**Who it is for**
- A rental firm that hires machines to fruit growers by the week. Crews change often, and the machines get knocks, mud and hose washing.

**What it is**
- A battery-driven tracked orchard platform. It carries one picker in a basket and his crates on a bed along the row, and lifts both into the crown.

**Load and reach**
- 150 kg in the basket, 100 kg on the bed
- Basket floor: 950 mm at most when down, 1.9 m at least when up, in 20 s or less
- Bed: at least 1.0 x 1.0 m clear, at most 800 mm high for loading, open to both sides and the end
- Raised work on ground up to 4 degrees

**Travel**
- 48 V, 1.5 kW of travel power, at least 2.5 km/h
- Loaded: 5 degrees all day, short ramps of 15 degrees, parked on 15 degrees without power
- 2 km and 60 full lifts per charge
- Mean ground pressure up to 40 kPa; 150 mm clear between the tracks

**Size and mass**
- 2.3 m long, 1.45 m wide and 1.9 m high when lowered for travel
- 500 kg empty

**Must fit**
- The firm's cart drawbar: 20 mm pin, eye 40 mm across and 40 mm thick

**Safety**
- EN 280 for lifting people, including rails 1.1 m above the basket floor
- Someone on the ground can bring the picker down with the power dead

**Volume and cost**
- 300 a year
- Build cost up to EUR 7,500

**Maker**
- A builder of small farm machines with its own machining, welding, sheet, tube and paint shops. Foundries, forges, plastics moulders, and hydraulic and electronics suppliers are within reach.

**Design reasoning**

**A picker who hangs out behind**

I start with the weight. My tally of parts is heading for about 584 kg, not 500, so I size everything for 834 kg loaded, or 8.18 kN. The awkward part is the picker. If his basket shares the bed's footprint, he loses the crates' room. If it stands at the end, it hangs behind the tracks. I put it at the end, with its middle 431 mm behind the bed's rear face.

The rearmost track roller is 225 mm ahead of that face, so a picker at the gate stands almost 0.9 m behind his support. Tracks that reach back under the basket would cure this, but they make turning hard. Scrubbing takes about half the weight times a quarter of the contact length. With 680 mm of contact that is 0.5 x 8,180 x 0.17 = 695 N m; with 1.3 m it nearly doubles. I keep the tracks short and put two sprung swivel casters behind them, one on each side, in line with the tracks so that the middle stays clear.

**Getting height out of a low machine**

The folded lift must fit between the track frame and a bed no higher than 800 mm. One scissor stage with 1,220 mm arms folds to 117 mm between its pivots, puts the bed at 700 mm, and opens from 5.5 to 59 degrees for 925 mm of lift. A second stage would fold to another 117 mm and bring the bed to 817 mm. A single stage long enough for a 1.9 m basket floor needs arms of about 1.4 m. The machine would then be 2.24 m long, which just fits, but it would be heavier and would lift the crates higher than anyone needs.

So the basket gets its own short mast with 400 mm of travel. Its floor goes from 825 to 2,150 mm, and the picker can trim his height without moving the crates.

The arms pivot at the front and roll at the rear, on the overhang's side. When raised, the load tries to lift the bed's front off, so those ends are pinned. The worst case is a picker at the gate, 200 mm off centre. The nearer arm then carries about 5.6 kN at its roller, 317 mm from the middle pin across the load. That is 1.8 kN m on the 8,700 mm³ left beside the pin's hole, or about 205 MPa, too close to the yield of S235. The 70 x 30 x 3 arms are therefore S355.

A cylinder behind the front wall pushes the inner arms. The bed moves up to 5.8 times as fast as the rod. I allow 200 kg for the raised steel, so 4.4 kN x 5.8 = 26 kN. A 50 mm bore gives 29 kN at 15 MPa. The cylinder's eye is 64 mm wide, so its 20 mm pin bends: 13 kN x 21.5 mm on 785 mm³ is 356 MPa. That calls for quenched and tempered 42CrMo4.

The basket's 2.3 kN takes 4.7 MPa in a 25 mm plunger. A picker at the gate puts about 0.98 kN m on the mast. Two rollers per side, 120 mm apart, turn that into 4.1 kN each, carried by 8 mm cheeks that run through the bed's rear tube. The pump gives 2.4 l/min, so bed and basket need 8 and 5 s.

**One motor, two tracks**

Two motors with two controllers steer neatly. One motor on a differential axle with a brake on each output costs less, and the cost aim decides for it. At 42:1 the motor gives 91 N m per track continuously, which is 1.58 kN in all at the track's 115 mm pitch radius. Five degrees with 8 per cent rolling drag needs 1.37 kN. Fifteen degrees needs 2.75 kN, or 158 N m per track against a short peak of 250. For a turn on the spot of one track, scrubbing alone takes about 170 of the inner brake's 200 N m, and rolling drag can use up the rest, as the moving track adds up to 0.08 x 4,090 x 0.115 = 38 N m. A stronger steering brake must therefore be chosen before release; longer tracks would need over 300.

A spring brake of 8 N m on the motor holds 336 N m at the axle, enough for 21 degrees. Through an open differential it would hold only while both tracks grip; if one slipped, the machine would run off. So the axle has, at extra cost, a differential lock that springs in with the brake.

Four lead-acid blocks store 2.3 kWh and weigh 56 kg. I count 0.5 kWh for 2 km, 0.3 for 60 lifts and 0.2 for the controls, so half the charge just covers a day. Lithium would save perhaps 40 kg, but it costs more and doesn't rescue the mass target by itself.

**What 300 a year allows**

Press tools and forging dies don't pay at this volume. Plates are laser-cut, covers folded and tubes sawn, then MIG-welded and powder-coated. Bores that must line up are reamed after welding. Welded frames don't come out exact, so the shape has to forgive: shims of 0 to 5 mm under each scissor and mast roller, and slots in the latch tabs of the drop sides.

The track wheels are different. There are 2,400 bottom rollers a year, 150 mm across, with two flanges that straddle the track's guide horns. Turning them from bar wastes most of the bar, so they are sand-cast iron, machined only on treads, faces and bearing seats. Each bearing has a lip seal outside it, for the mud and the hose. Axle, brakes, cylinders, power pack, casters and tracks are bought.

**Lines that must follow the lift**

The electrics sit in a gasketed box low in the chassis. Two control harnesses and the basket's hose climb the inner arms, loop behind the middle pin and return along the outer arms. They hang in bights under the bed's edge, and a last loop in the harnesses, behind the basket's support plate, takes up the mast's 400 mm.

**Assembly and repair**

Running gear goes into the coated chassis first, then the axle from above, and the tracks over idlers slackened by 40 mm. Pack, cylinder, electrics and batteries follow while the chassis is open. Scissor, bed, mast and basket close it. Later the same parts are reached under the raised bed, held by a 16 mm pin pushed in from outside behind each lower roller.

**Against the brief**

- Payload: to be tested. The cylinder uses 26 of its 29 kN, but the frames still face EN 280's overload test. The welds round the arms' middle bosses also need a fatigue calculation, where S355 is no help; if they fall short, the arms must get thicker there.
- Heights: met. Basket floor 825 mm (at most 950) and 2,150 mm (at least 1,900), bed 700 mm (at most 800), full rise in 13 s (at most 20).
- Bed: met, about 1.17 x 1.2 m between the bolt heads where 1.0 x 1.0 is asked, with three drop sides.
- Raised work on 4 degrees: to be tested. The tilt switch acts at 5 degrees; I estimate tipping at about 16.
- 48 V and 1.5 kW: met. Speed: met, 3.1 km/h against 2.5.
- Slopes: 5 degrees met by calculation. Parking on 15 is to be tested: with the differential locked either track can hold alone, with 8,180 x sin 15° x 0.115 = 243 of the brake's 336 N m, but the ground must bear that, and the lock must drop in and let go again on the slope. Motor heat on 15 degree ramps is to be tested.
- Charge: to be tested; the margin is thin.
- Ground pressure: met, 33 kPa mean of the 40 allowed, with the tracks carrying everything. Clearance: met, 170 mm against 150.
- Size: met. About 2.07 m long over step and hitch (limit 2.3), 1.31 m wide (1.45), 1.71 m high to the joystick with the hoops down (1.9).
- Mass: missed, about 584 kg, before the changes to gate, cylinder pins, casters and steering brakes called for here. Lithium takes off 40; will the firm accept the excess, or pay for lithium and about 44 kg less steel?
- Drawbar: met, with 48 mm between the lugs for the 40 mm eye and a 21 mm hole for the 20 mm pin, 24 mm ahead of the plate where the eye's radius takes 20.
- EN 280: missed. With the four hoops up the guard reaches 1,106 mm. Beside bare hoops it would drop to 806 mm, so each carries a straight rail from corner to corner. Towards the bed the basket's upper bar alone would guard only 350 mm; there the fourth hoop slides on two fixed rails, 445 and 705 mm above the floor. A toe board 105 mm high stands under the gate, and the slots towards the bed start at the same height. But the gate opens outward, which the standard forbids; its latch switch blocks everything but lowering until it is shut. In its place the end needs its hoop carried by the side frames, and between hoop and toe board a bar that slides up to let the picker in and drops back by itself. Its guides have to be worked out, and tried with mud in them. Nothing senses an overload either: load-measuring pins in both cylinders must stop lifting and travel. The lift's solid pins already see 356 MPa, so pins bored for gauges must be thicker, and their reading has to be worked out over the lift's height. The model below has neither the bar nor these pins, nor the casters' travel called for below, nor the stronger steering brakes, and all four hold up its release.
- Lowering without power: met. Two pull knobs on the front wall each open a valve of their own.
- Volume: the processes chosen suit 300 a year, but the shops' hours per machine have yet to be worked out.
- Cost: not costed. The single motor, lead-acid blocks and tool-free sheet work serve it, but parts and labour must be priced against the EUR 7,500 before release.
- Knocks, mud and hose washing: not shown. Wheel bearings have seals and both electrics boxes gaskets; a jet test and knocks on the control box must prove them.

One more weak spot is mine. The caster arms rest on their nuts, so the casters don't follow into a hollow. With the picker raised at the gate the machine can then rock back, so the arms need travel below level, on springs strong enough to bear the overhang there, to be worked out and tested. A single step to the basket, 546 mm up, would be high for a tired picker, so a second tread hangs 279 mm lower, at 267 mm.

design.py (build123d, millimetres) builds the pieces and their assembly, and ends with product, the parts list, where each made piece names the folder of its shop programs. Its other words: bodies: what moves as one, the first standing still; joins: how the copies of a body hold; joints: a tree, each at 0 in the pose drawn; stops: copies that meet at the end of a range; loops: pins that close a linkage; couples: gears, screws, belts and cables; rolls: how it runs on the floor; cables: drawn only; order: each copy with the way it comes from, and how far; show: about six seconds of the product at work; along: threaded on before the wire is fixed; bends: pressed aside as the other moves; carries: the load of its use; yearly: how many are made in a year; spec: the ratings, loads, sizes and flows of such a product; drives: what moves each axis; tools: tool points with their payload. Part 1 of 6:

FILE: design.py
"""Tracked orchard harvesting platform: a 48 V crawler with a scissor-lifted cargo bed and a picker's basket.

x runs across, y along with the basket at -y, z up; y = 0 is the bed's rear face.
Outlines are lists of corners (x, y) or (x, y, radius); tube sections are (width, height, wall) or (diameter, wall).
"""

from functools import cache
from math import acos, asin, atan2, cos, degrees, hypot, pi, radians, sin, sqrt, tan

from build123d import *


SIDES = (1, -1)  # right, left
RIGHT, LEFT, FRONT, REAR, UP, DOWN = (1, 0, 0), (-1, 0, 0), (0, 1, 0), (0, -1, 0), (0, 0, 1), (0, 0, -1)
PLAY = 0.5  # end play of pinned parts
WELD_GAP = 0.3  # a tube in its hole
LEAD_IN = 1

# Standard parts: across flats, bolt head height, nut height, lock nut height (ISO 4017, 4032, 10511)
HEXAGON = {5: (8, 3.5, 4.7, 6.2), 6: (10, 4, 5.2, 7), 8: (13, 5.3, 6.8, 9.2), 10: (16, 6.4, 8.4, 11.4), 12: (18, 7.5, 10.8, 14.4), 14: (21, 8.8, 12.8, 17), 16: (24, 10, 14.8, 19.6)}
CLEAR = {3: 3.2, 5: 5.5, 6: 6.6, 8: 9, 10: 11, 12: 13, 14: 15, 16: 16.5, 18: 18.5, 20: 20.5, 22: 22.5, 24: 24.5, 25: 25.5}
BEARING_OD, BEARING_W, BEARING_SPLIT, BEARING_SEAT = 47, 14, 28.6, 46.98  # 6204 in an N7 seat
SEAL_W, SEAL_GRIP, SEAT_DEPTH = 7, 0.4, 22  # DIN 3760 AS 20 x 47 x 7, outboard of each wheel bearing; its lip runs on the chromed axle
CIRCLIP, CIRCLIP_LUG, CIRCLIP_GROOVE_W, CIRCLIP_PLAY = (19, 24, 1.2), 4, 1.3, 0.15  # DIN 471 20 x 1.2, between bearing and seal
WELD_NUTS = {6: (11, 5, 8, 0.75), 8: (14, 6.5, 10.5, 0.9)}  # DIN 929: across flats, height, the pilot's hole, the pilot's height
PILOT_HOLE = {d: nut[2] for d, nut in WELD_NUTS.items()}
THRUST_WASHER = (10.5, 20, 2)  # nylon, M10
PIN_D, PIN_TAP, PIN_TAP_DRILL, PIN_TAP_DEPTH, PIN_DRILL_DEPTH = 20, 12, 10.2, 26, 30  # axles and pivot pins
BUSH_BORE, BUSH_OD, BUSH_GRIP, BUSH_L, BUSH_FLANGE_D, BUSH_FLANGE = 20.06, 25, 0.04, 17, 32, 3  # r6 in a reamed H7 seat
PIN_WASHER = (13, 37, 3)  # DIN 9021 M12
FOLLOWER_D, FOLLOWER_W, FOLLOWER_STUD, FOLLOWER_STUD_L, FOLLOWER_THREAD_L = 52, 25.5, 20, 40.5, 17  # KR52
FOLLOWER_SOCKET, PAD_D, PAD_T, PAD_SPIGOT = (10, 8), 40, 3, (9.8, 7)  # a pad in each follower's hexagon socket slides on the rail's web
SHIM_D, SHIM = 28, 2.5  # DIN 988 shims under each follower, 0 to 5, chosen to suit the rails as welded
SENSOR_D, SENSOR_L, SENSOR_GAP, SENSOR_NUT, FLAG = 18, 40, 4, (24, 4), (50, 40, 4)  # flush proximity switches M18 x 1 with a range of 8
PLUNGER_THREAD, PLUNGER_L, PLUNGER_PIN, PLUNGER_LIFT, PLUNGER_FLATS, PLUNGER_BOSS = 16, 24, 8, 12, 19, (30, 16)  # the gate's index plunger, M16 x 1.5
SERVICE_THREAD, SERVICE_L, SERVICE_PIN, SERVICE_LIFT, SERVICE_FLATS, SERVICE_BOSS = 24, 28, 16, 20, 27, (40, 20)  # the scissor's two, M24 x 2
KEY_W, KEY_H, KEY_L, KEY_SEAT, KEYWAY_DEPTH = 8, 7, 45, 4, 3.3  # DIN 6885 on shafts of 25 and 30
CRUSH_TUBE, SMALL_CRUSH_TUBE = (18, 2.5), (10, 1.5)  # where a bolt is tightened across a hollow section
PLUG_CAP, PLUG_DEPTH, PLUG_RIB = 3, 12, 0.04
PANEL_THREAD, PANEL_BARREL = 22, 45  # panel switches, M22 x 1.5
GROMMET_HOLE, GROMMET_BORE, GROMMET_LIP, ENTRY_HOLE = 26, 15, 2.5, 50

# Chassis
CHASSIS_X, CHASSIS_T = 320, 2.5
CHASSIS_IN = CHASSIS_X - CHASSIS_T
CHASSIS_REAR, CHASSIS_FRONT, CHASSIS_BOTTOM, CHASSIS_TOP, HORN_TOP, HORN_REAR, HORN_END = -90, 1250, 170, 505, 545, -60, 110
HORN_CAP_END, HORN_SCREW_Y, STRIP_W, STRIP_T = 50, 0, 25, 3
STEP_Y, EAR_YS = 650, (1180, 1040)  # the sides step down ahead of the rails, and rise again to the right and the left ear
FRONT_WALL_Y, FRONT_WALL_TOP = CHASSIS_FRONT - CHASSIS_T, 428
REAR_WALL_Y, REAR_WALL_T, REAR_WALL_TOP, REAR_WALL_LIP = -50, 3, 495, 34
LEDGE, LEDGE_Z = (50, 8), 417  # behind the front wall; it carries the scissor's pull to the sides
FLOOR_Z, FLOOR_T, DRAIN_D = 190, 1.5, 16
DRAINS = [(x, y) for y in (-25, 745, 1175) for x in (-200, 200)]
BEAM = (50, 50, 2.5)
BEAM_YS, BEAM_Z = (300, 815), FLOOR_Z + BEAM[1] / 2
CASTER_BEAM, CASTER_BEAM_L, CASTER_BEAM_Z = (40, 60, 2.5), 1020, 350
CASTER_BEAM_Y = REAR_WALL_Y - REAR_WALL_T - CASTER_BEAM[0] / 2
BEAM_COLLAR, BEAM_COLLAR_T = (-105, -10, 295, 405), 6
NOSE, NOSE_Z, FRONT_FRAME = (140, 24, 4), (CHASSIS_BOTTOM + FRONT_WALL_TOP) / 2, (30, 20, 1.5)
HITCH_PLATE, HITCH_T, HITCH_ZS, HITCH_REACH, HITCH_HOLE = (120, 120, 6), 8, (260, 316), 24, 21
HITCH_Z, HITCH_BOLTS = sum(HITCH_ZS) / 2, [(a * 46, b * 46) for a in SIDES for b in SIDES]
HITCH = [(-30, 0), (30, 0), (22, HITCH_REACH + 20, 18), (-22, HITCH_REACH + 20, 18)]
POST, POST_BOTTOM, POST_TOP, POST_CAP_T, BUFFER_D = (48.3, 3), 385, 570, 10, 40  # the mitred foot keeps clear of the track
POST_FLANGE, POST_BOLT_REACH, POST_BOLT_Z = (110, 56, 4), 40, 405
POST_X = CHASSIS_X + POST[0] / 2
ISOLATOR_AT, ISOLATOR_FLANGE, ISOLATOR_SCREWS, ISOLATOR_BODY, ISOLATOR_STUDS = (1085, 467), (68, 5), 54, (50, 40), (10, 20, 28)  # on the left ear
ISOLATOR_BOLTS = [(ISOLATOR_AT[0] + a * ISOLATOR_SCREWS / 2, ISOLATOR_AT[1] + b * ISOLATOR_SCREWS / 2) for a in SIDES for b in SIDES]
SOCKET_AT, LEAD_HOLE = (1152, 467), (1110, 360)  # charging socket, and the way out for the lowered switch's lead
LOWERING_KNOBS = [(-180, 315), (-180, 370)]  # emergency lowering of bed and basket, on the front wall, where the helper stands outside the bed's outline
STATION, STATION_AT, STATION_FOOT = (180, 70, 55), (1210, 335), 6  # ground controls, on the left side ahead of the track
STATION_STOP, STATION_KEY, STATION_SWITCHES, STATION_SCREWS = 58, 16, (-20, -56), [(78, -24), (-78, 24)]  # up from its middle, and forward
STATION_GLAND, STATION_GLAND_AT = (20, 20), (-76, -22)  # M20, out of its back
LEVER, LEVER_GRIP, LEVER_X, LEVER_SLOT = (16, 2, 600), (22, 35), 120, (24, 150)  # the hand pump is worked through the front wall; its lever is kept in the front beam
PUMP_COVER, PUMP_COVER_BOLTS = (76, 146, 241, 396), [(90, 255), (90, 383)]
GUARD, GUARD_X, GUARD_ZS = (50, 195, 2), 290, (232, 420)  # over each coupling

# Tracks, 180 x 60
TRACK_X, TRACK_W, TRACK_PITCH, TRACK_LINKS, TRACK_T, TRACK_CORD, LUG_H = 465, 180, 60, 44, 22, 12, 18
TRACK_WINDOW, HORN_H, HORN_GAP, HORN_T = (34, 26), 22, 28, 11
TEETH, TOOTH_H, TOOTH_ROOT, TOOTH_TIP, SPROCKET_T = 12, 20, 28, 12, 15
SPROCKET_R = TEETH * TRACK_PITCH / 2 / pi - TRACK_CORD
SPROCKET_Y, SPROCKET_Z, IDLER_Y, IDLER_TRAVEL = 100, 278, 998, (-40, 25)  # a new track is taut here
ROLLER_R, CARRIER_R, IDLER_R = 75, 55, 102.5
ROLLER_Z = ROLLER_R + TRACK_T + LUG_H
BOGIE_Y, BOGIE_Z, BOGIE_REACH, BOGIE_SWING, BOGIE_T, END_ROLLER_REACH = 565, 205, 100, 5, 8, 340
ROLLER_YS = [BOGIE_Y + reach for reach in (-END_ROLLER_REACH, -BOGIE_REACH, BOGIE_REACH, END_ROLLER_REACH)]
CARRIER_Z = SPROCKET_Z + IDLER_R - CARRIER_R
FORK_IN, TRACK_PLATE_T = 75, 4  # from the track's middle to each plate
FORK_OUT = FORK_IN + TRACK_PLATE_T
TRACK_PLATE = [(25, 352, 35), (150, 352, 35), (200, 265, 30), (520, 265, 15), (540, 352, 20), (590, 352, 20), (610, 265, 15), (850, 265, 20), (885, 320, 20),
               (1055, 320, 30), (1055, 235, 30), (930, 85, 25), (880, 85, 25), (750, 175, 70), (380, 175, 70), (250, 85, 25), (200, 85, 25), (25, 225, 45)]
PLATE_WINDOWS, PLATE_WINDOW_Z, PLATE_WINDOW_H = [(190, 90), (415, 125), (690, 125), (895, 80)], 218, 44
CAP_YS, CAP_Z, CAP_T, BULKHEAD_T, BULKHEAD_ZS = (245, 670), 259, 4, 16, (215, 302)  # the cap ends short of the tension screw, for the spanner
BULKHEAD_Y = BEAM_YS[1] - BEAM[0] / 2 - BULKHEAD_T
BOGIE_IN = FORK_IN - PLAY - BUSH_FLANGE - BOGIE_T
BOGIE_HORN_Y = 50
BOGIE_HORN_Z = (CAP_Z - BOGIE_Z - BOGIE_HORN_Y * sin(radians(BOGIE_SWING))) / cos(radians(BOGIE_SWING))
BOGIE_HALF = [(30, -68, 60), (88, -116, 16), (134, -102, 18), (88, -22, 60), (58, 0, 20), (BOGIE_HORN_Y, BOGIE_HORN_Z, 1)]
KEEPER = (100, 50, 4)
YOKE_T, YOKE_H, YOKE_REACH, BRIDGE_T, TENSION_SCREW_L, TENSION_PITCH = 10, 44, 112, 16, 140, 2
YOKE_GUIDE, YOKE_GUIDE_L, YOKE_GUIDE_Y, YOKE_PLAY = (10, 10), 100, 940, 1  # bars on each track plate, above and below the yoke's leg
SLOT_BUSH_BORE, SLOT_BUSH_EDGE = 12.2, 0.3
HUB_R, HUB_L, HUB_BORE, WHEEL_DRAFT, WHEEL_FILLET = 32, 90, 40, 1.5, 5
CARRIER_HUB_R, CARRIER_FILLET = 29, 3  # the track's horns pass over this hub
ROLLER_FLANGE, FLANGE_DISH, RIM_W, RIM_T, WEB_T = (28, 36), 2, 22, 10, 7
BEARING_OUT = HUB_L / 2 - SEAT_DEPTH + BEARING_W
CIRCLIP_AT, SLOT_BUSH_L = BEARING_OUT + CIRCLIP_PLAY, FORK_OUT + PLAY / 2 - BOGIE_IN - YOKE_T  # the idler's bolts clamp the bushes, which slide in the slots
SHAFT_D, SHAFT_END_D, SHAFT_INNER, SHAFT_OUTER, SHAFT_HOLE = 30, 25, 298, 585, 42
SHAFT_SHOULDERS = [TRACK_X + e * (FORK_OUT - 2) for e in (-1, 1)]  # clear of both bearings, whose set screws locate the shaft
SHAFT_KEYS = [(323, SHAFT_END_D), (TRACK_X, SHAFT_D)]
KEYWAY_TO = SHAFT_D / 2 + KEYWAY_DEPTH
SPROCKET_HUB_D, SPROCKET_HUB_L, SPROCKET_HUB_BORE, SET_SCREW_AT, SPROCKET_HOLES = 60, 76, 30.05, 28, (6, 64, 38)
FLANGE_BOLTS, FLANGE_HOLE, FLANGE_T, FLANGE_H, FLANGE_W, FLANGE_L = 99, 16, 16, 27, 68, 130  # UCFL205
INSERT_OD, INSERT_FROM, INSERT_W, INSERT_SCREW_AT = 40, 1.7, 34.1, 29

# Drive axle, holding brake, steering brakes and couplings
AXLE_BOLTS = [(x, z) for z in (250, 400) for x in (60, -60)]
GUARD_BOLTS = [(s * GUARD_X, z) for s in SIDES for _, z in AXLE_BOLTS[::2]]
CASE_R, CASE_W, TRUMPET_D, TRUMPET_END, TRUMPET_FLANGE_T, OUTPUT_FROM, OUTPUT_TO, OUTPUT_KEY_XS = 82, 100, 76, 158, 14, 120, 272, (187, 247)
AXLE_PAD, MOTOR_AT, MOTOR_D, MOTOR_L = (20, 185, 160), (120, 88), 140, 150
HOLDING_D, HOLDING_L, RELEASE_D, RELEASE_L = 105, 45, 10, 60  # on the motor's shaft, with its release lever
BRAKE_D, BRAKE_L, BRAKE_PCD, BRAKE_PILOT, BRAKE_HUB, ROTOR, ROTOR_GAP = 150, 60, 128, (110, 3), (44, 50), (104, 14), 0.3
COUPLING_X, COUPLING_D, COUPLING_FLANGE, COUPLING_BOSS, COUPLING_SCREW_AT, COUPLING_HOLE = 284, 80, 10, (48, 40), 38, 56  # Oldham, for 2 mm of offset
DISC_T, TONGUE, COUPLING_FLOAT = 18, (14, 7), 0.4
BRAKE_BOLTS = [(BRAKE_PCD / 2 * cos(radians(a)), BRAKE_PCD / 2 * sin(radians(a))) for a in (45, 135, 225, 315)]

# Casters
CASTER_X, CASTER_Y, CASTER_H, CASTER_R, CASTER_W, CASTER_TRAIL, CASTER_TURNS = 455, -390, 280, 120, 55, 55, (-40, 50)
CASTER_TOP, CASTER_HOLES, CASTER_PLATE = (135, 110, 6), (105, 80), (150, 135, 6)
CASTER_BOLTS = [(a * CASTER_HOLES[0] / 2, b * CASTER_HOLES[1] / 2) for a in SIDES for b in SIDES]
ARM_PIVOT_Y, ARM_PIVOT_Z, ARM_SLOPE, ARM_SWING = -95, 280, 6, 7
CASTER_ARM_W, CASTER_ARM_T, CASTER_ARM_TOP, CASTER_ARM_REAR, CASTER_ARM_NECK, CASTER_ARM_NOSE = 80, 4, 48, -362, -60, 24
SLEEVE_D, SLEEVE_BORE, BRACKET_GAP, BRACKET_T, ARM_BOLT_L, ARM_BOLT_THREAD_L = 30, 16.3, 84, 6, 120, 38
ARM_BUSH, ARM_BUSH_IN = (16.06, 18, 20), 8  # ISO 3547, pressed in as far as the bolt's plain shank
BRACKET = [(-125, 245, 25), (-62, 245, 25), (-47, 310, 20), (-47, 402, 10), (-100, 420, 20), (-142, 420, 25), (-142, 300, 30)]
LINK_AT, LINK_H, LINK_L, EYE_D, EYE_W, SPACER_OD = -30, 110, 250, 32, 18, 28  # DIN 444 M16
SPRING_LUG, SPRING_LUG_AT, SPRING_LUG_HOLE, SPRING_D, SPRING_L, SPRING_FREE, SPRING_WASHER = (66, 94, 16), -240, 18, 46, 70, 73, (17, 50, 3)

# Bed
BED_X, BED_L, BED_Z, BED_SHEET_T, BED_SHEET_INSET = 625, 1280, 700, 1.2, 12
FRAME, REAR_FRAME = (30, 60, 1.5), (30, 60, 2)  # between the mast's cheeks the rear tube carries the basket's cylinder
FRAME_Z = BED_Z - FRAME[1] / 2
BEARER = (40, 80, 2)
JOIST_PITCH, SOCKET_D, FRONT_SOCKET_X = 640, 32, 365
JOIST_YS = [BED_L / 2 - JOIST_PITCH / 2, BED_L / 2 + JOIST_PITCH / 2]
WALL_TOP, WALL_SHEET_LAP, WALL_BOLT_X, WALL_BOLT_ZS = 920, 30, 160, (740, 835)
DROP_L, DROP_RAIL, DROP_UPRIGHT, DROP_BOTTOM = 1210, (30, 20, 1.5), (50, 30, 1.5), 705
UPRIGHT_US = [-(DROP_L - DROP_UPRIGHT[0]) / 2, -JOIST_PITCH / 2, 0, JOIST_PITCH / 2, (DROP_L - DROP_UPRIGHT[0]) / 2]
UPRIGHT_Z = (DROP_BOTTOM + WALL_TOP) / 2
HINGE_Z, KNUCKLE_D, KNUCKLE_L, KNUCKLE_BORE, LEAF_T, HINGE_US, DROP_SWING = 678, 25, 40, 10.3, 6, (470, 470, 250), 175  # a dropped side's hoop hangs clear of the hitch
LEAF_AT = KNUCKLE_L / 2 + THRUST_WASHER[2] + PLAY / 2  # none, one or two washers at each hinge take up 4 either way between the welded leaves
LEAF_STOP = [(-(KNUCKLE_D / 2 + z * sin(radians(DROP_SWING))) / cos(radians(DROP_SWING)), z) for z in (24, 35)]  # the face that meets the frame
DROP_LEAF = [(-12.5, 47), (-12.5, 24), (-11.5, 20), (-11.5, -11.5, 11), (11.5, -11.5, 11), (11.5, 20), LEAF_STOP[0], (*LEAF_STOP[1], 2), (2, 47, 3)]
PEG, PEG_US = (10, 45), (-450, -160, 160, 450)
TAB_W, TAB_T, TAB_Z, TAB_GAP, SIDE_TAB_L = 30, 4, 866, 2, 62
LATCH_HOLE, LATCH_FLOAT = 11.5, 3  # each drop side's tabs are slotted along that side, this far either way
LATCH_D, LATCH_BEND, LATCH_LIFT = 10, 15, 175
LATCH_RISE = LATCH_BEND - sqrt((LATCH_BEND - LATCH_D / 2) ** 2 - (LATCH_BEND - LATCH_HOLE / 2) ** 2)  # its bend lies on the hole's edge
LATCH_PATH = [(0, 0, -140), (0, 0, LATCH_RISE), (65, 0, LATCH_RISE)]  # long, so that it cannot jump out
HOOP, HOOP_BEND, BED_HOOP_TOP = (20, 1.5), 55, 1265

# Scissor
ARM, ARM_L, ARM_END, ARM_X = (70, 30, 3), 1220, 28, 262
# Drawn mast channel 65 x 30 x 6 with parallel flanges, 53 inside; the rollers run 4.5 off the web, clear of its R4 roots, which are undrawn
RAIL, RAIL_L, RAIL_BEHIND = (65, 30, 6), 660, 18
RAIL_STOP, STOP_BOLT_REACH = (44, 22, 16), 11  # bolted into each rail once its roller is in
PIVOT_Y, FOOT_Z, LIFT = 1215, 470, 925
HEAD_Z = BED_Z - BEARER[1] - RAIL[0] / 2
LOW, HIGH = asin((HEAD_Z - FOOT_Z) / ARM_L), asin((HEAD_Z - FOOT_Z + LIFT) / ARM_L)
ROLL_FROM, ROLL_TO = PIVOT_Y - ARM_L * cos(LOW), PIVOT_Y - ARM_L * cos(HIGH)
RAIL_Y, STOP_Y = ROLL_FROM - RAIL_BEHIND + RAIL_L / 2, ROLL_TO + (FOLLOWER_D + RAIL_STOP[1]) / 2
RAISED_X, SHELF, SHELF_TOP = -205, (36, 4), 420  # a switch on a shelf looks up at the lower roller tie, with no other steel within 27 of it
LOWERED_AT, FLAG_X = (85, 530), 302  # sees a flag under the bed's rail, up to 15 of lift
SERVICE_Y = ROLL_TO - (FOLLOWER_D + SERVICE_PIN) / 2 - 3  # a pin 3 behind each lower roller keeps the raised bed up for work under it
TIE_X = CHASSIS_IN - RAIL[2] - PLAY - PAD_T - FOLLOWER_W  # where the cam followers bear on their shims
SEAT_X = TIE_X - SHIM  # the roller ties' ends, and the outer faces of the mast's cheeks
BEARER_X, WALL_POST_X = SEAT_X + BEARER[0] / 2, SEAT_X + FRAME[1] / 2
PIVOT_TUBE, ROLLER_TIE, BOSS_L, PIN_BOSS_D, PIN_BOSS_L, PIN_BORE = (38, 7), (32, 7), 36, 40, 37, 20.1
INNER_ARM_X = ARM_X - BOSS_L - 2 * BUSH_FLANGE - PLAY
PIN_BOSS_X, FOOT_TUBE_X = TIE_X + BUSH_FLANGE + PLAY, INNER_ARM_X + BOSS_L / 2
FOOT_BOSS_X, END_PIN_X = FOOT_TUBE_X + BUSH_FLANGE + PLAY, PIN_BOSS_X + PIN_BOSS_L
LUG_PAD = (110, 6)  # as wide as the bearer, to take the lug's pull into its side walls
PIVOT_LUG, PIVOT_LUG_T = [(-35, RAIL[0] / 2 - LUG_PAD[1]), (-35, -34, 33), (35, -34, 33), (35, RAIL[0] / 2 - LUG_PAD[1])], 8
FOOT_LUG = [(FRONT_WALL_Y - BEAM[0], FLOOR_Z + BEAM[1]), (FRONT_WALL_Y, FLOOR_Z + BEAM[1]), (FRONT_WALL_Y, FOOT_Z, 4), (PIVOT_Y - 45, FOOT_Z, 4), (PIVOT_Y - 45, 400, 40)]
PUSH_TUBE, PUSH_AT, PUSH_EYE = (60, 60, 5), 420, (335, 25)  # along the inner arms, and under their axis
DOUBLER, DOUBLER_T = [(230, -26, 5), (370, -40, 20), (470, -40, 20), (580, -26, 5), (580, 26, 5), (470, 75, 30), (370, 75, 30), (230, 26, 5)], 6
GUSSET, GUSSET_T = [(0, 12), (12, 0), (170, 0), (170, 8), (8, 90), (0, 90)], 4
PUSH_GUSSET = [(0, 10), (10, 0), (115, 0), (115, 8), (8, 90), (0, 90)]
LUG_T, CYLINDER_EYE_W, CYLINDER_EYE_D = 10, 64, 40
LUG_X = CYLINDER_EYE_W / 2 + PLAY + LUG_T / 2
PUSH_LUG = [(303, -8, 25), (380, -45, 10), (465, -45, 10), (465, 48, 10), (303, 58, 28)]
RAM_Y, RAM_Z, RAM_OD, RAM_BORE, RAM_ROD, OIL_MPA = 1155, 220, 63, 50, 32, 15
RAM_LUG_TOP = LEDGE_Z - LEDGE[1] / 2  # the lugs span from front beam to ledge, which take the cylinder's moment off the wall's sheet
RAM_LUG = [(RAM_Y - 32, FLOOR_Z), (FRONT_WALL_Y - BEAM[0], FLOOR_Z), (FRONT_WALL_Y - BEAM[0], FLOOR_Z + BEAM[1]), (FRONT_WALL_Y, FLOOR_Z + BEAM[1]),
           (FRONT_WALL_Y, RAM_LUG_TOP), (FRONT_WALL_Y - 35, RAM_LUG_TOP), (FRONT_WALL_Y - BEAM[0], 284, 40), (RAM_Y - 32, 245, 28)]
PUSH_LOW, PUSH_HIGH = [(PIVOT_Y - PUSH_EYE[0] * cos(a) - PUSH_EYE[1] * sin(a), FOOT_Z + PUSH_EYE[0] * sin(a) - PUSH_EYE[1] * cos(a)) for a in (LOW, HIGH)]
RAM_CLOSED = hypot(PUSH_LOW[0] - RAM_Y, PUSH_LOW[1] - RAM_Z)
RAM_STROKE = hypot(PUSH_HIGH[0] - RAM_Y, PUSH_HIGH[1] - RAM_Z) - RAM_CLOSED
RAM_WAY = (0, (PUSH_LOW[0] - RAM_Y) / RAM_CLOSED, (PUSH_LOW[1] - RAM_Z) / RAM_CLOSED)

# Basket mast, behind the red support plate
SUPPORT_Y, SUPPORT_T, SUPPORT_X, SUPPORT_ZS = -160, 1.5, 325, (540, 1175)
SLOT_W, SLOT_PITCH, SLOT_BOTTOM, SLOT_TOPS, SLOT_R, COVER_SCREW = 60, 138, 600, (745, 712, 745), 22, (298, 656)
CHEEK_TOP, FINGER_GAP = 1115, 25  # EN ISO 13854; the lowered head beam stays so far above the cheeks
MAST_LIFT, MAST_ZS, MAST_ROLLER_ZS, STRAP = 400, (520, CHEEK_TOP + FINGER_GAP), (1088, 968), (50, 8)
MAST_STOP_Z = MAST_ROLLER_ZS[1] - MAST_LIFT - (FOLLOWER_D + RAIL_STOP[1]) / 2
HOME_AT, HOME_FLAG_Z = (-46, 880), 888  # a switch in the left cheek sees a flag on the mast rail while the basket is down
MAST_Y = SUPPORT_Y + SUPPORT_T + STRAP[1] + RAIL[0] / 2
MAST_FRONT = MAST_Y + RAIL[0] / 2  # rails, head beam and shroud are flush here, so that no step passes the mast panel's edge
HEAD_BEAM, BEAM_BOSS_D, BEAM_BOSS_TAP_DEPTH = (30, 70, 2), 20, 30
FOLLOWER_BOSS_D, FOLLOWER_BOSS_L = 36, 16  # it takes up the stud's plain shank
CHEEK_T, CHEEK_LAP, POST_LAP = 8, 230, 15  # each cheek runs through the bed's rear tube, and is welded along the side of a bearer and of a wall post
CHEEK = [(-10, BED_Z - BEARER[1], 10), (120, BED_Z - BEARER[1], 60), (CHEEK_LAP, BED_Z - 25, 10), (CHEEK_LAP, BED_Z), (POST_LAP, BED_Z, 14), (POST_LAP, WALL_TOP - FRAME[1]), (0, WALL_TOP - FRAME[1]),
         (0, 916), (-45, 968, 10), (-45, CHEEK_TOP, 8), (-145, CHEEK_TOP, 8), (-145, 940, 12), (-112, 940, 8), (-60, 644, 10)]
MAST_PANEL_Y, HOOD_W, HOOD_TOP, THIN_T = -80, 420, 1150, 1.5
GUARD_GAP, SHROUD_BOTTOM = 2.5, 725  # shroud and lips rise with the basket, and close the mast's front up to each cheek
SHROUD, STAY_X, STAY_T, STAY_H = (2 * (SEAT_X - CHEEK_T - GUARD_GAP), 11, 1.2), 236, 3, 40
LIP_STUD_X, LIP_STUD_ZS, LIP_STUD_L, LIP_FLOAT = 300, (1100, 945, 760), 12, 2.5  # the lips are slotted, and set to the cheeks once the rollers are shimmed
JACK_Y, JACK_ZS, JACK_OD, JACK_ROD = -112, (555, 1090), 38, 25
JACK_TIE, JACK_TIE_L = (40, 40, 2), 380
JACK_FOOT = [(-JACK_TIE[1], WALL_BOLT_ZS[0] - 20), (-JACK_TIE[1], WALL_BOLT_ZS[1] + 20), (-60, WALL_BOLT_ZS[1] + 20, 10), (-72, SHROUD_BOTTOM - 10, 30), (JACK_Y - 26, 620, 60), (JACK_Y - 26, 529, 24), (JACK_Y + 24, 529, 24)]
JACK_HEAD = [(-152, MAST_ZS[1]), (JACK_Y - 26, JACK_ZS[1] - 26, 20), (JACK_Y + 23, JACK_ZS[1] - 26, 20), (JACK_Y + 23, MAST_ZS[1])]

# Basket
BASKET_Z, BASKET_FLOOR_T, BASKET_X, BASKET_REAR, BASKET_TOP, MID_RAIL_Z = 825, 2, 307, -708, 1618, 1298
BASKET_POST, BASKET_POST_X, BASKET_POST_TOP, POST_HOLE_ZS = (40, 40, 2), 305, 1390, (1210, 1280, 1350)
BASKET_FRONT = SUPPORT_Y - BASKET_POST[1]
BAR_ZS, BASKET_BOLT_X = (BASKET_Z - BASKET_FLOOR_T - BASKET_POST[0] / 2, MAST_ZS[1] + HEAD_BEAM[0] / 2), 220
FLOOR_TUBE, FLOOR_TUBE_Y, FLOOR_BEND, SILL = (32, 2), -682, 70, (20, 2)
FLOOR_RIB_X, FLOOR_RIB_T, FLOOR_RIB_LAND = 100, 4, 10
RAIL_TUBE, SIDE_BEND, COPE_LAND = (25, 2), 66, 8
LEG_YS = (-650, BASKET_FRONT - RAIL_TUBE[0] / 2)
LEG_MID, LEG_SPAN = sum(LEG_YS) / 2, LEG_YS[1] - LEG_YS[0]
SIDE_PANEL_TOP, BACK_PANEL_X, BACK_PANEL_TOP, BACK_SLOT_ZS = 1228, 290, 1142, (930, 1055)
TOE_BOARD, BACK_RAIL_ZS = (105, 3), (1270, 1530)  # the back rails carry the fourth hoop, clear of side rails and knobs
PANEL_TAB, PANEL_BOLTS = (30, 6), [(s * 270, z) for s in SIDES for z in (925, 1055)]
GUIDE, GUIDE_BOTTOM, HOOP_TOP, HOOP_BOTTOM, SIDE_HOOP_W, GATE_HOOP_W, KNOB_Z = (25, 25, 2), 1260, 1685, 1010, 285, 480, 1360
GUIDE_TOP = HOOP_TOP - HOOP_BEND + 6.5  # the hoop's bends rest on it
COLLAR_D, COLLAR_L, KNOB_STUD = 32, 14, 16  # DIN 705 A 20
HOOP_LIFT = GUIDE_BOTTOM - HOOP_BOTTOM - COLLAR_L
GATE_Y, GATE_X, GATE_BEND, GATE_PLATE_W, GATE_SWING = -690, 322, 90, 370, 100
GATE_AXIS, GATE_HINGE_ZS = (345, -670), (1156, 1515)
POST_LEAF = [(-46, 8), (-8, -13, 10), (8, -11, 4), (12, -8), (24, -18), (39, -14, 2), (30, 14, 10), (-40, 14)]
GATE_LEAF = [(-33, -11), (-2, 16, 11), (17, -3, 11), (-13, -29)]
PLUNGER_X, CATCH_Z, CATCH_GAP, CATCH_HOLE, GATE_TAB_T = -372, 1284, 3, 9, 8
RAMP_Y, RAMP_XS, RAMP_ANGLE, RAMP_L = -704, (-392, -346), 30, 26  # the plunger's pin rides up it as the gate is pushed shut
# The plunger's pin works a switch under the catch, and only once it has passed right through its hole
LATCH_SWITCH, LATCH_BUSH, LATCH_TIP, LATCH_NUT = (49, 17, 24), (12, 16), (7, 3), (17, 3)  # body, M12 x 1 bush, its tip as the pin holds it down, nuts
LATCH_SWITCH_TRAVEL = 2.5
SWITCH_BRACKET, SWITCH_BRACKET_T, SWITCH_BRACKET_BACK = (22, 34, 16), 3, 22  # wide, long, high; from the switch's axis to the back of its leg
CATCH = [(-314, -637), (-358, -644, 14), (RAMP_XS[0], -674, 10), (RAMP_XS[0], RAMP_Y), (RAMP_XS[1], RAMP_Y), (-338, -688), (-314, -682), (-307, -664)]
GATE_TAB = [(-326, -702), (-326, -678), (-333, -660, 3), (-362, -660, 6), (-392, -672, 14), (-392, -708, 14), (-352, -708)]
STILE_T, TREAD, TREAD_XS, TREAD_Z = 10, (80, 22, 3), (-374, 30), 546
TREAD_ZS, LOWER_STILE_W, LOWER_STILE_XS = (TREAD_Z, 2 * TREAD_Z - BASKET_Z), 40, (-343, 1)  # equal steps
WIDE_STILE = [(-368, TREAD_Z), (-318, TREAD_Z), (-200, BASKET_Z - BASKET_FLOOR_T), (-300, BASKET_Z - BASKET_FLOOR_T)]
NARROW_STILE = [(-22, TREAD_Z), (24, TREAD_Z), (-4, BASKET_Z - BASKET_FLOOR_T), (-34, BASKET_Z - BASKET_FLOOR_T)]
PEDAL, PEDAL_AT, PEDAL_SCREWS = (150, 80, 45), (-195, -620), (-50, 50)

# Control box
BOX, BOX_Y, BOX_Z, LID_H, LID_GAP, LID_SCREW_DROP, CORNER_GAP = (216, 340, 156), -480, 1378, 20, 0.3, 8, 0.3
GASKET, GASKET_SQUEEZE = (12, 4), 1.3
LID_RISE = THIN_T + GASKET[1] - GASKET_SQUEEZE
BOX_RAIL_ZS, BOX_BOLT_YS = (1405, 1480), (-530, -350)
BOX_RAIL_X = BASKET_X + RAIL_TUBE[0] / 2 + GUIDE[0] / 2
BOX_X = BOX_RAIL_X + GUIDE[0] / 2 + BOX[0] / 2
LID_Z = BOX_Z + BOX[2] + LID_RISE
STICK_AT, STICK_HOLE, STICK_SCREWS, STICK_H, STICK_BODY_H, STICK_TILT = (0, 10), 46, 52, 170, 60, 20
STOP_AT, GAUGE_AT, LIFT_SWITCHES, SOUNDER_AT = (-62, 75), (0, 125), [(-55, -70), (-55, -120)], (62, 75)  # on the lid
KEY_AT, BUTTONS = (35, 62), [(25, 112), (-48, 112), (-50, 58)]  # on the front face: across, up
GLANDS, STRIP, STRIP_AT = [(-10, 110), (0, -55), (80, -20)], (24, 200, 20), (-70, -30)

# Batteries, power pack and electrics box
BATTERY, BATTERY_GAP, BATTERY_POLES, POLE_H = (120, 224, 178), 0.5, (38, 85), 12
BATTERY_Y, FENCE, FENCE_L, CLAMP, CLAMP_ROD_L = sum(BEAM_YS) / 2, (25, 25, 3), 420, (40, 540, 5), 215
LINER, BAY_L = (12, 20), BEAM_YS[1] - BEAM_YS[0] - BEAM[0]  # foam all round the bay, squeezed to about 8, takes up the batteries' 2 mm of tolerance
BAY = (BAY_L - 2 * (BATTERY[1] - BATTERY[0]), BAY_L)
PACK_X, PACK_Y, PACK_BOLT_REACH, STOOL_L, MANIFOLD, PACK_AXIS, PUMP_MOTOR, TANK = 238, 970, 41, 140, (110, 80, 125), 70, (115, 160), (130, 200, 124)
STOOL_X = CHASSIS_IN - STOOL_L / 2  # the pack's stool ends on the right side, which takes the hand pump's moment
PUMP_OUTLET_XS, HAND_VALVE, HAND_VALVE_Y = (-30, 10), (20, 18), 28
CASE, CASE_X, CASE_Y = (240, 300, 130), -170, 993
CASE_FLOOR = FLOOR_Z + THIN_T
UNITS = {"Controller": ((-55, -45), (104, 190, 55)), "Converter": ((-55, 100), (100, 70, 32)), "Contactor": ((58, -112), (96, 52, 72)),
         "Fuse": ((58, -58), (96, 36, 32)), "Tilt switch": ((58, 124), (80, 28, 24))}  # place in the box, size
UNIT_FOOT, UNIT_EAR = 3, 8
BOARD, BOARD_AT, BOARD_INSET, STANDOFF = (100, 130, 1.6), (58, 35), 5, (4.2, 10)
BOARD_HOLES = [(a * (BOARD[0] / 2 - BOARD_INSET), b * (BOARD[1] / 2 - BOARD_INSET)) for a in SIDES for b in SIDES]
BOARD_PLUGS = {**{name: (41, y) for name, y in {"holding brake": 38, "pump": 25, "lift valve": 12, "basket valve": -1, "right brake": -24, "left brake": -37, "contactor": -50}.items()},
               **{name: (-42, y) for name, y in {"tilt": 22, "lowered": 10, "raised": -2, "charger": -14, "home": -26, "controller": -41}.items()},
               "supply": (-12, 56), "control": (-24, 42), "station": (-22, -58), "safety": (-5, -58)}
CASE_PORT_Z, CASE_PORTS = 85, [(-55, -1), (58, -1), (-55, 1), (58, 1)]  # across, and which end wall
ENTRIES = [  # the leads through each port's membrane: diameter, across, up
    {"motor": (14, 0, -8), "hall": (6, -15, -3), "left brake": (6, -8, 11), "right brake": (6, 9, 11), "holding brake": (6, 16, 0)},
    {"plus": (9, -14, 0), "minus": (9, -6, 12), "pump feed": (9, 0, -3), "pump": (5, 14, 0), "lift valve": (5, 5, 15), "basket valve": (5, 12, 9)},
    {"to isolator": (9, 8, 11), "from isolator": (9, 13, -3), "charge plus": (6, -5, 14), "charge minus": (6, -14, 5), "charger": (4, -15, -5), "lowered": (4, -7, -12), "raised": (4, 2, -13)},
    {"control": (12, -8, 0), "safety": (12, 8, 0), "station": (8, 0, -14), "home": (5, 0, 14)}]


# ---------------------------------------------------------------- sketches

def contour(corners, plane=Plane.XY):
    with BuildSketch(plane) as sketch:
        Polygon(*[corner[:2] for corner in corners], align=None)
        for x, y, radius in (corner for corner in corners if len(corner) == 3):
            fillet(sketch.vertices().sort_by_distance((x, y, 0))[0], radius)
    return sketch.sketch


def mirrored(half):
    """A whole outline from its half at x > 0."""
    return half + [(-x, *rest) for x, *rest in reversed(half)]


def corner_radius(wall):
    return 1.5 * wall


def box_section(width, height, wall):
    with BuildSketch() as sketch:
        RectangleRounded(width, height, corner_radius(wall))
        RectangleRounded(width - 2 * wall, height - 2 * wall, corner_radius(wall) - wall, mode=Mode.SUBTRACT)
    return sketch.sketch


def round_section(diameter, wall=None, plane=Plane.XY):
    with BuildSketch(plane) as sketch:
        Circle(diameter / 2)
        if wall:
            Circle(diameter / 2 - wall, mode=Mode.SUBTRACT)
    return sketch.sketch


def channel_section(width, height, wall):
    return contour(mirrored([(width / 2, 0), (width / 2, height), (width / 2 - wall, height), (width / 2 - wall, wall)]))


def bend_radius(thickness):
    return thickness if thickness < 3 else 1.25 * thickness


def folded_section(width, height, t, plane=Plane.XY):
    """Sheet folded to a U, its back on the sketch's x axis."""
    r = bend_radius(t)
    return contour(mirrored([(width / 2, 0, r + t), (width / 2, height), (width / 2 - t, height), (width / 2 - t, t, r)]), plane)


def keyed_bore(shaft, plane=Plane.XY):
    with BuildSketch(plane) as sketch:
        Circle((shaft + 0.05) / 2)
        Rectangle(shaft / 2 + KEYWAY_DEPTH, KEY_W, align=(Align.MIN, Align.CENTER))
    return sketch.sketch


def keyseats(shaft, zs):
    with BuildSketch(Plane.YZ.offset(shaft / 2 - KEY_SEAT)) as sketch:
        with Locations(*[(0, z) for z in zs]):
            SlotOverall(KEY_L, KEY_W, rotation=90)
    return sketch.sketch


def ring_profile(bore, outside, length, edge=0.5):
    a, b, z = bore / 2, outside / 2, length / 2
    return [(a, edge - z), (a + edge, -z), (b - edge, -z), (b, edge - z), (b, z - edge), (b - edge, z), (a + edge, z), (a, z - edge)]


# ---------------------------------------------------------------- families of pieces

def plate(corners, thickness, holes=()):
    """Laser-cut plate about its middle plane; holes are (x, y, diameter)."""
    with BuildPart() as part:
        extrude(contour(corners), thickness / 2, both=True)
        for x, y, diameter in holes:
            with Locations((x, y)):
                Hole(diameter / 2)
    return part.part


def rectangle(x0, x1, y0, y1, radius=None):
    return [(x, y, radius) if radius else (x, y) for x, y in ((x0, y0), (x1, y0), (x1, y1), (x0, y1))]


def box_tube(section, length, holes=(), mitres=()):
    """Sawn tube along z. Holes (z, diameter) go through it along y; mitred ends leave +x the long side."""
    with BuildPart() as part:
        extrude(box_section(*section), length / 2, both=True)
        for end in mitres:
            split(bisect_by=Plane((section[0] / 2, 0, end * length / 2), z_dir=(1, 0, -end)))
        for z, diameter in holes:
            with Locations(Plane.XZ * Location((0, z))):
                Hole(diameter / 2)
    return part.part


def round_tube(section, length):
    with BuildPart() as part:
        extrude(round_section(*section), length / 2, both=True)
    return part.part


def coped_tube(span):
    """A mid rail, notched to sit between two rail tubes that are span apart."""
    with BuildPart() as part:
        extrude(round_section(*RAIL_TUBE), span / 2 - COPE_LAND, both=True)
        with Locations(*[Plane.XZ * Location((0, end * span / 2)) for end in SIDES]):
            Hole(RAIL_TUBE[0] / 2)
    return part.part


def arch(width, height):
    """Corner points of a U that stands on its two ends."""
    return [(-width / 2, 0, 0), (-width / 2, 0, height), (width / 2, 0, height), (width / 2, 0, 0)]


def bent_tube(points, radius, diameter, wall=None):
    with BuildPart() as part:
        with BuildLine() as path:
            FilletPolyline(*points, radius=radius)
        sweep(round_section(diameter, wall, Plane(points[0], z_dir=Vector(points[1]) - Vector(points[0]))), path.wire())
    return part.part


def turned(profile):
    """A round piece about z, from its half section (radius, z)."""
    with BuildPart() as part:
        revolve(contour(profile, Plane.XZ), Axis.Z)
    return part.part


def tapped_pin(length):
    """Ground 20 h6 bar with an M12 hole in each end."""
    r, z, point = PIN_D / 2, length / 2, 0.3 * PIN_TAP_DRILL
    end = [(r, z - LEAD_IN), (r - LEAD_IN, z), (PIN_TAP / 2, z), (PIN_TAP / 2, z - PIN_TAP_DEPTH), (PIN_TAP_DRILL / 2, z - PIN_TAP_DEPTH),
           (PIN_TAP_DRILL / 2, z - PIN_DRILL_DEPTH), (0, z - PIN_DRILL_DEPTH - point)]
    return turned(end + [(x, -y) for x, y in reversed(end)])


def tray(length, width, height):
    """Thin sheet with four walls folded up, and a relief at each corner."""
    # The corners are filled with sealant after coating
    t, relief = THIN_T, THIN_T + bend_radius(THIN_T) + 1
    with BuildPart() as part:
        for plane, span, run in ((Plane.XZ, length, width), (Plane.YZ, width, length)):
            extrude(folded_section(span, height, t, plane), run / 2 - relief, both=True)
            with BuildSketch(plane):
                with Locations(*[(e * (span - t) / 2, relief) for e in SIDES]):
                    Rectangle(t, height - relief, align=(Align.CENTER, Align.MIN))
            extrude(amount=run / 2 - t - CORNER_GAP, both=True)
    return part.part


def lid_screws(size):
    """Where a lid's screws pass the walls of its box: (x, y, outward)."""
    return [(0, -size[1] / 2, REAR), (0, size[1] / 2, FRONT), (size[0] / 2, 0, RIGHT)]


def wall_holes(spots):
    """Planes on a tray's outer faces, from (x, y, z, outward)."""
    return [Plane((x, y, z), z_dir=way) for x, y, z, way in spots]


def lid(size, holes=()):
    """A lid lying on its back, so its y runs against that of the box."""
    rim = THIN_T + LID_GAP
    with BuildPart() as part:
        add(tray(size[0] + 2 * rim, size[1] + 2 * rim, LID_H))
        with Locations(*wall_holes((x + way[0] * rim, y + way[1] * rim, LID_SCREW_DROP + LID_RISE, way) for x, y, way in lid_screws(size))):
            Hole(CLEAR[5] / 2, 2 * THIN_T)
        for x, y, diameter in holes:
            with Locations((x, -y)):
                Hole(diameter / 2)
    return part.part


def ear_holes(size, x=0, y=0):
    """The two fixing holes of a boxed unit that stands at x, y."""
    length, width, _ = size
    return [(x, y + e * (width / 2 - UNIT_EAR)) if width > length else (x + e * (length / 2 - UNIT_EAR), y) for e in SIDES]


CASE_BOLTS = [hole for spot, size in UNITS.values() for hole in ear_holes(size, *spot)]


def wheel_bore():
    z, seat = HUB_L / 2, BEARING_SEAT / 2
    return [(seat + LEAD_IN / 2, z), (seat, z - LEAD_IN / 2), (seat, z - SEAT_DEPTH), (HUB_BORE / 2, z - SEAT_DEPTH)]


def roller_side():
    inside, outside = ROLLER_FLANGE
    return [(HUB_R, inside - FLANGE_DISH, WHEEL_FILLET), (ROLLER_R, inside), (ROLLER_R, outside), (HUB_R, outside + FLANGE_DISH, 3), (HUB_R, HUB_L / 2)]


def carrier_side():
    return [(CARRIER_R, RIM_W / 2), (CARRIER_HUB_R + WHEEL_DRAFT, RIM_W / 2, CARRIER_FILLET), (CARRIER_HUB_R, HUB_L / 2)]


def idler_side():
    return [(IDLER_R, RIM_W / 2), (IDLER_R - RIM_T, RIM_W / 2, 2), (IDLER_R - RIM_T - WHEEL_DRAFT, WEB_T / 2, 4), (HUB_R + WHEEL_DRAFT, WEB_T / 2, WHEEL_FILLET), (HUB_R, HUB_L / 2)]


def wheel(side):
    """A cast wheel with a seat for a 6204 and its seal in each end of its hub."""
    half = side + wheel_bore()
    return turned(half + [(r, -z, *rest) for r, z, *rest in reversed(half)])


# ---------------------------------------------------------------- chassis

def chassis_side(ear_y, holes=()):
    notch_y, notch_z = CASTER_BEAM_Y + CASTER_BEAM[0] / 2, (CASTER_BEAM[1] + WELD_GAP) / 2
    outline = [(CHASSIS_REAR, CHASSIS_BOTTOM, 20), (CHASSIS_FRONT, CHASSIS_BOTTOM), (CHASSIS_FRONT, CHASSIS_TOP, 15), (ear_y, CHASSIS_TOP, 15), (ear_y - 20, FRONT_WALL_TOP, 10),
               (STEP_Y + 10, FRONT_WALL_TOP, 10), (STEP_Y, CHASSIS_TOP, 5), (HORN_END + 30, CHASSIS_TOP, 10), (HORN_END, HORN_TOP, 10), (HORN_REAR, HORN_TOP, 5),
               (HORN_REAR, REAR_WALL_TOP, 8), (CHASSIS_REAR, REAR_WALL_TOP, 5),
               (CHASSIS_REAR, CASTER_BEAM_Z + notch_z), (notch_y, CASTER_BEAM_Z + notch_z), (notch_y, CASTER_BEAM_Z - notch_z), (CHASSIS_REAR, CASTER_BEAM_Z - notch_z)]
    with BuildPart() as part:
        with BuildSketch():
            add(contour(outline))
            with Locations(*[(y, BEAM_Z) for y in BEAM_YS]):
                RectangleRounded(BEAM[0] + WELD_GAP, BEAM[1] + WELD_GAP, corner_radius(BEAM[2]), mode=Mode.SUBTRACT)
        extrude(amount=CHASSIS_T / 2, both=True)
        bolts = [(y, z, CLEAR[8]) for e in SIDES for y, z in [(STOP_Y, FOOT_Z + e * STOP_BOLT_REACH), *[(post + e * POST_BOLT_REACH, POST_BOLT_Z) for post in JOIST_YS]]]
        for y, z, diameter in [(SPROCKET_Y, SPROCKET_Z, COUPLING_HOLE), (PIVOT_Y, FOOT_Z, PIN_BOSS_D + WELD_GAP), (SERVICE_Y, FOOT_Z, CLEAR[SERVICE_THREAD]), *bolts, *holes]:
            with Locations((y, z)):
                Hole(diameter / 2)
    return part.part


@cache
def make_right_side():
    return chassis_side(EAR_YS[0])


@cache
def make_left_side():
    station = [(STATION_AT[0] + forward, STATION_AT[1] + up, CLEAR[d]) for spots, d in ((STATION_SCREWS, 5), ([STATION_GLAND_AT], STATION_GLAND[0])) for up, forward in spots]
    return chassis_side(EAR_YS[1], [(*ISOLATOR_AT, ISOLATOR_BODY[0] + 2), *[(y, z, CLEAR[5]) for y, z in ISOLATOR_BOLTS], (*SOCKET_AT, CLEAR[22]), (*LOWERED_AT, CLEAR[18]),
                                    *station, (*LEAD_HOLE, GROMMET_HOLE), (FRONT_WALL_Y - BEAM[0] / 2, BEAM_Z, GROMMET_HOLE)])

@cache
def make_side_ledge():
    """Along the top of a side's low part; its x runs inward, and it widens to a gusset in the front corner."""
    corner = CHASSIS_IN - FOOT_BOSS_X - 2 * PIVOT_LUG_T - 2
    return plate([(0, STEP_Y + 10), (STRIP_W, STEP_Y + 10, 8), (STRIP_W, FRONT_WALL_Y - 60), (corner, FRONT_WALL_Y - 10), (corner, FRONT_WALL_Y), (0, FRONT_WALL_Y)], STRIP_T)


@cache
def make_horn_cap():
    return plate(rectangle(-STRIP_W / 2, STRIP_W / 2, HORN_REAR + 5, HORN_CAP_END), STRIP_T, [(0, HORN_SCREW_Y, PILOT_HOLE[8])])


@cache
def make_chassis_floor():
    holes = [*[(x, y, DRAIN_D) for x, y in DRAINS], *[(0, y, CLEAR[8]) for y in BEAM_YS],
             *[(PACK_X + e * PACK_BOLT_REACH, PACK_Y, CLEAR[10]) for e in SIDES], *[(CASE_X + x, CASE_Y + y, CLEAR[5]) for x, y in CASE_BOLTS]]
    return plate(rectangle(-CHASSIS_IN, CHASSIS_IN, REAR_WALL_Y, FRONT_WALL_Y), FLOOR_T, holes)


@cache
def make_rear_wall():
    t, r, top = REAR_WALL_T, bend_radius(REAR_WALL_T), REAR_WALL_TOP
    section = [(0, CHASSIS_BOTTOM), (0, top, r + t), (-REAR_WALL_LIP, top), (-REAR_WALL_LIP, top - t), (-t, top - t, r), (-t, CHASSIS_BOTTOM)]
    with BuildPart() as part:
        extrude(contour(section, Plane.YZ), CHASSIS_IN, both=True)
        with Locations(Plane.XZ), Locations(*AXLE_BOLTS, *GUARD_BOLTS):
            Hole(CLEAR[10] / 2)
    return part.part


@cache
def make_front_wall():
    with BuildPart() as part:
        add(plate(rectangle(-CHASSIS_IN, CHASSIS_IN, CHASSIS_BOTTOM, FRONT_WALL_TOP), CHASSIS_T, [*[(x, z, CLEAR[22]) for x, z in LOWERING_KNOBS], *[(x, z, PILOT_HOLE[8]) for x, z in PUMP_COVER_BOLTS]]))
        with BuildSketch(), Locations((LEVER_X, sum(PUMP_COVER[2:]) / 2)):
            SlotOverall(LEVER_SLOT[1], LEVER_SLOT[0], rotation=90)
        extrude(amount=CHASSIS_T, both=True, mode=Mode.SUBTRACT)
    return part.part


@cache
def make_pump_cover():
    return plate(rectangle(*PUMP_COVER, 6), CHASSIS_T, [(x, z, CLEAR[8]) for x, z in PUMP_COVER_BOLTS])


@cache
def make_front_post():
    return box_tube(FRONT_FRAME, FRONT_WALL_TOP - CHASSIS_BOTTOM, mitres=SIDES)


@cache
def make_front_rail():
    return box_tube(FRONT_FRAME, CHASSIS_X - NOSE[0] / 2, mitres=[1])


@cache
def make_front_ledge():
    return plate(rectangle(-CHASSIS_IN, CHASSIS_IN, FRONT_WALL_Y - LEDGE[0], FRONT_WALL_Y), LEDGE[1])


@cache
def make_nose_plate():
    with BuildPart() as part:
        extrude(folded_section(*NOSE), (FRONT_WALL_TOP - CHASSIS_BOTTOM) / 2, both=True)
        with Locations(Plane.XZ), Locations((0, HITCH_Z - NOSE_Z)), Locations(*HITCH_BOLTS):
            Hole(PILOT_HOLE[8] / 2)
    return part.part


@cache
def make_hitch_plate():
    width, height, thickness = HITCH_PLATE
    return plate(rectangle(-width / 2, width / 2, -height / 2, height / 2, 8), thickness, [(x, z, CLEAR[8]) for x, z in HITCH_BOLTS])


@cache
def make_hitch_lug():
    return plate(HITCH, HITCH_T, [(0, HITCH_REACH, HITCH_HOLE)])


@cache
def make_cross_beam():
    return box_tube(BEAM, 2 * (TRACK_X - FORK_OUT), [(0, CLEAR[8])])


@cache
def make_front_beam():
    return box_tube(BEAM, 2 * CHASSIS_IN)


@cache
def make_caster_beam():
    return box_tube(CASTER_BEAM, CASTER_BEAM_L)


def on_caster_beam(corners):
    """An outline in (y, z) with a hole for the caster beam."""
    with BuildSketch() as sketch:
        add(contour(corners))
        with Locations((CASTER_BEAM_Y, CASTER_BEAM_Z)):
            RectangleRounded(CASTER_BEAM[0] + WELD_GAP, CASTER_BEAM[1] + WELD_GAP, corner_radius(CASTER_BEAM[2]), mode=Mode.SUBTRACT)
    return sketch.sketch


@cache
def make_beam_collar():
    with BuildPart() as part:
        extrude(on_caster_beam(rectangle(*BEAM_COLLAR, 15)), BEAM_COLLAR_T / 2, both=True)
    return part.part


@cache
def make_pack_stool():
    return box_tube(BEAM, STOOL_L, [(PACK_X - STOOL_X + e * PACK_BOLT_REACH, CRUSH_TUBE[0]) for e in SIDES])


@cache
def make_beam_sleeve():
    return round_tube(CRUSH_TUBE, BEAM[1])


@cache
def make_battery_fence():
    width, height, wall = FENCE
    with BuildPart() as part:
        extrude(contour([(0, 0), (width, 0), (width, wall), (wall, wall), (wall, height), (0, height)]), FENCE_L / 2, both=True)
    return part.part


@cache
def make_battery_clamp():
    return plate(rectangle(-CLAMP[0] / 2, CLAMP[0] / 2, -CLAMP[1] / 2, CLAMP[1] / 2, 8), CLAMP[2], [(0, y - BATTERY_Y, CLEAR[8]) for y in BEAM_YS])


@cache
def make_ram_lug():
    return plate(RAM_LUG, LUG_T, [(RAM_Y, RAM_Z, PIN_BORE)])


@cache
def make_coupling_guard():
    width, reach, t = GUARD
    (bottom, top), r = GUARD_ZS, bend_radius(t)
    with BuildPart() as part:
        extrude(contour([(0, bottom), (t, bottom), (t, top - t, r), (reach, top - t), (reach, top), (0, top, r + t)], Plane.YZ), width / 2, both=True)
        with Locations(Plane.XZ), Locations(*[(0, z) for _, z in GUARD_BOLTS[:2]]):
            Hole(CLEAR[10] / 2)
    return part.part


@cache
def make_rest_post():
    length = POST_TOP - POST_BOTTOM
    with BuildPart() as part:
        add(round_tube(POST, length))
        split(bisect_by=Plane((POST[0] / 2, 0, -length / 2), z_dir=(1, 0, 1)))
    return part.part


@cache
def make_post_flange():
    """A fork round the post's foot."""
    (width, height, t), top = POST_FLANGE, FRONT_WALL_TOP - POST_BOLT_Z
    fork = sqrt(t * (POST[0] - t)) + WELD_GAP
    return plate(mirrored([(fork, POST_BOTTOM - POST_BOLT_Z), (fork, top), (width / 2, top, 8), (width / 2, top - height, 20)]), t, [(e * POST_BOLT_REACH, 0, CLEAR[8]) for e in SIDES])


@cache
def make_post_cap():
    with BuildPart() as part:
        Cylinder(POST[0] / 2 - 1, POST_CAP_T)
        Hole(10 / 2)  # M10
    return part.part


def rail(length, stop_at):
    with BuildPart() as part:
        extrude(channel_section(*RAIL), length / 2, both=True)
        with Locations(Plane.XZ), Locations(*[(e * STOP_BOLT_REACH, stop_at) for e in SIDES]):
            Hole(CLEAR[8] / 2)
    return part.part


@cache
def make_roller_rail():
    return rail(RAIL_L, STOP_Y - RAIL_Y)


@cache
def make_rail_stop():
    width, length, thickness = RAIL_STOP
    return plate(rectangle(-width / 2, width / 2, -length / 2, length / 2, 2), thickness, [(e * STOP_BOLT_REACH, 0, 8) for e in SIDES])  # M8


@cache
def make_thrust_pad():
    r, (spigot, depth), edge = PAD_D / 2, PAD_SPIGOT, LEAD_IN / 2
    return turned([(0, -depth), (spigot / 2 - edge, -depth), (spigot / 2, edge - depth), (spigot / 2, 0), (r, 0), (r, PAD_T - LEAD_IN), (r - LEAD_IN, PAD_T), (0, PAD_T)])


@cache
def make_switch_flag():
    return plate(rectangle(-FLAG[0] / 2, FLAG[0] / 2, -FLAG[1] / 2, FLAG[1] / 2), FLAG[2])


@cache
def make_service_rail():
    with BuildPart() as part:
        add(make_roller_rail())
        with Locations(Plane.XZ), Locations((0, SERVICE_Y - RAIL_Y)):
            Hole(CLEAR[SERVICE_THREAD] / 2)
    return part.part


@cache
def make_switch_shelf():
    half = SHELF[0] / 2
    return plate([(-CHASSIS_IN, -half), (RAISED_X + half, -half, 10), (RAISED_X + half, half, 10), (-CHASSIS_IN, half)], SHELF[1], [(RAISED_X, 0, CLEAR[18])])


def tapped_boss(thread_d, outside, length):
    r, z, edge = outside / 2, length / 2, LEAD_IN / 2
    return turned([(thread_d / 2, -z), (r - edge, -z), (r, edge - z), (r, z - edge), (r - edge, z), (thread_d / 2, z)])


@cache
def make_plunger_boss():
    return tapped_boss(PLUNGER_THREAD, *PLUNGER_BOSS)  # M16 x 1.5


@cache
def make_service_boss():
    return tapped_boss(SERVICE_THREAD, *SERVICE_BOSS)  # M24 x 2


@cache
def make_pivot_lug():
    return plate(PIVOT_LUG, PIVOT_LUG_T, [(0, 0, PIN_BOSS_D + WELD_GAP)])


@cache
def make_lug_pad():
    return plate(rectangle(-BEARER[0] / 2, BEARER[0] / 2, -LUG_PAD[0] / 2, LUG_PAD[0] / 2, 5), LUG_PAD[1])


@cache
def make_foot_lug():
    with BuildPart() as part:
        add(plate(FOOT_LUG, PIVOT_LUG_T, [(PIVOT_Y, FOOT_Z, PIN_BOSS_D)]))
        with Locations((FRONT_WALL_Y, LEDGE_Z)):
            Box(2 * LEDGE[0], LEDGE[1] + WELD_GAP, PIVOT_LUG_T, mode=Mode.SUBTRACT)
    return part.part


@cache
def make_foot_boss():
    return turned(ring_profile(PIN_BORE, PIN_BOSS_D, END_PIN_X - FOOT_BOSS_X))


@cache
def make_pin_boss():
    return turned(ring_profile(PIN_BORE, PIN_BOSS_D, PIN_BOSS_L))
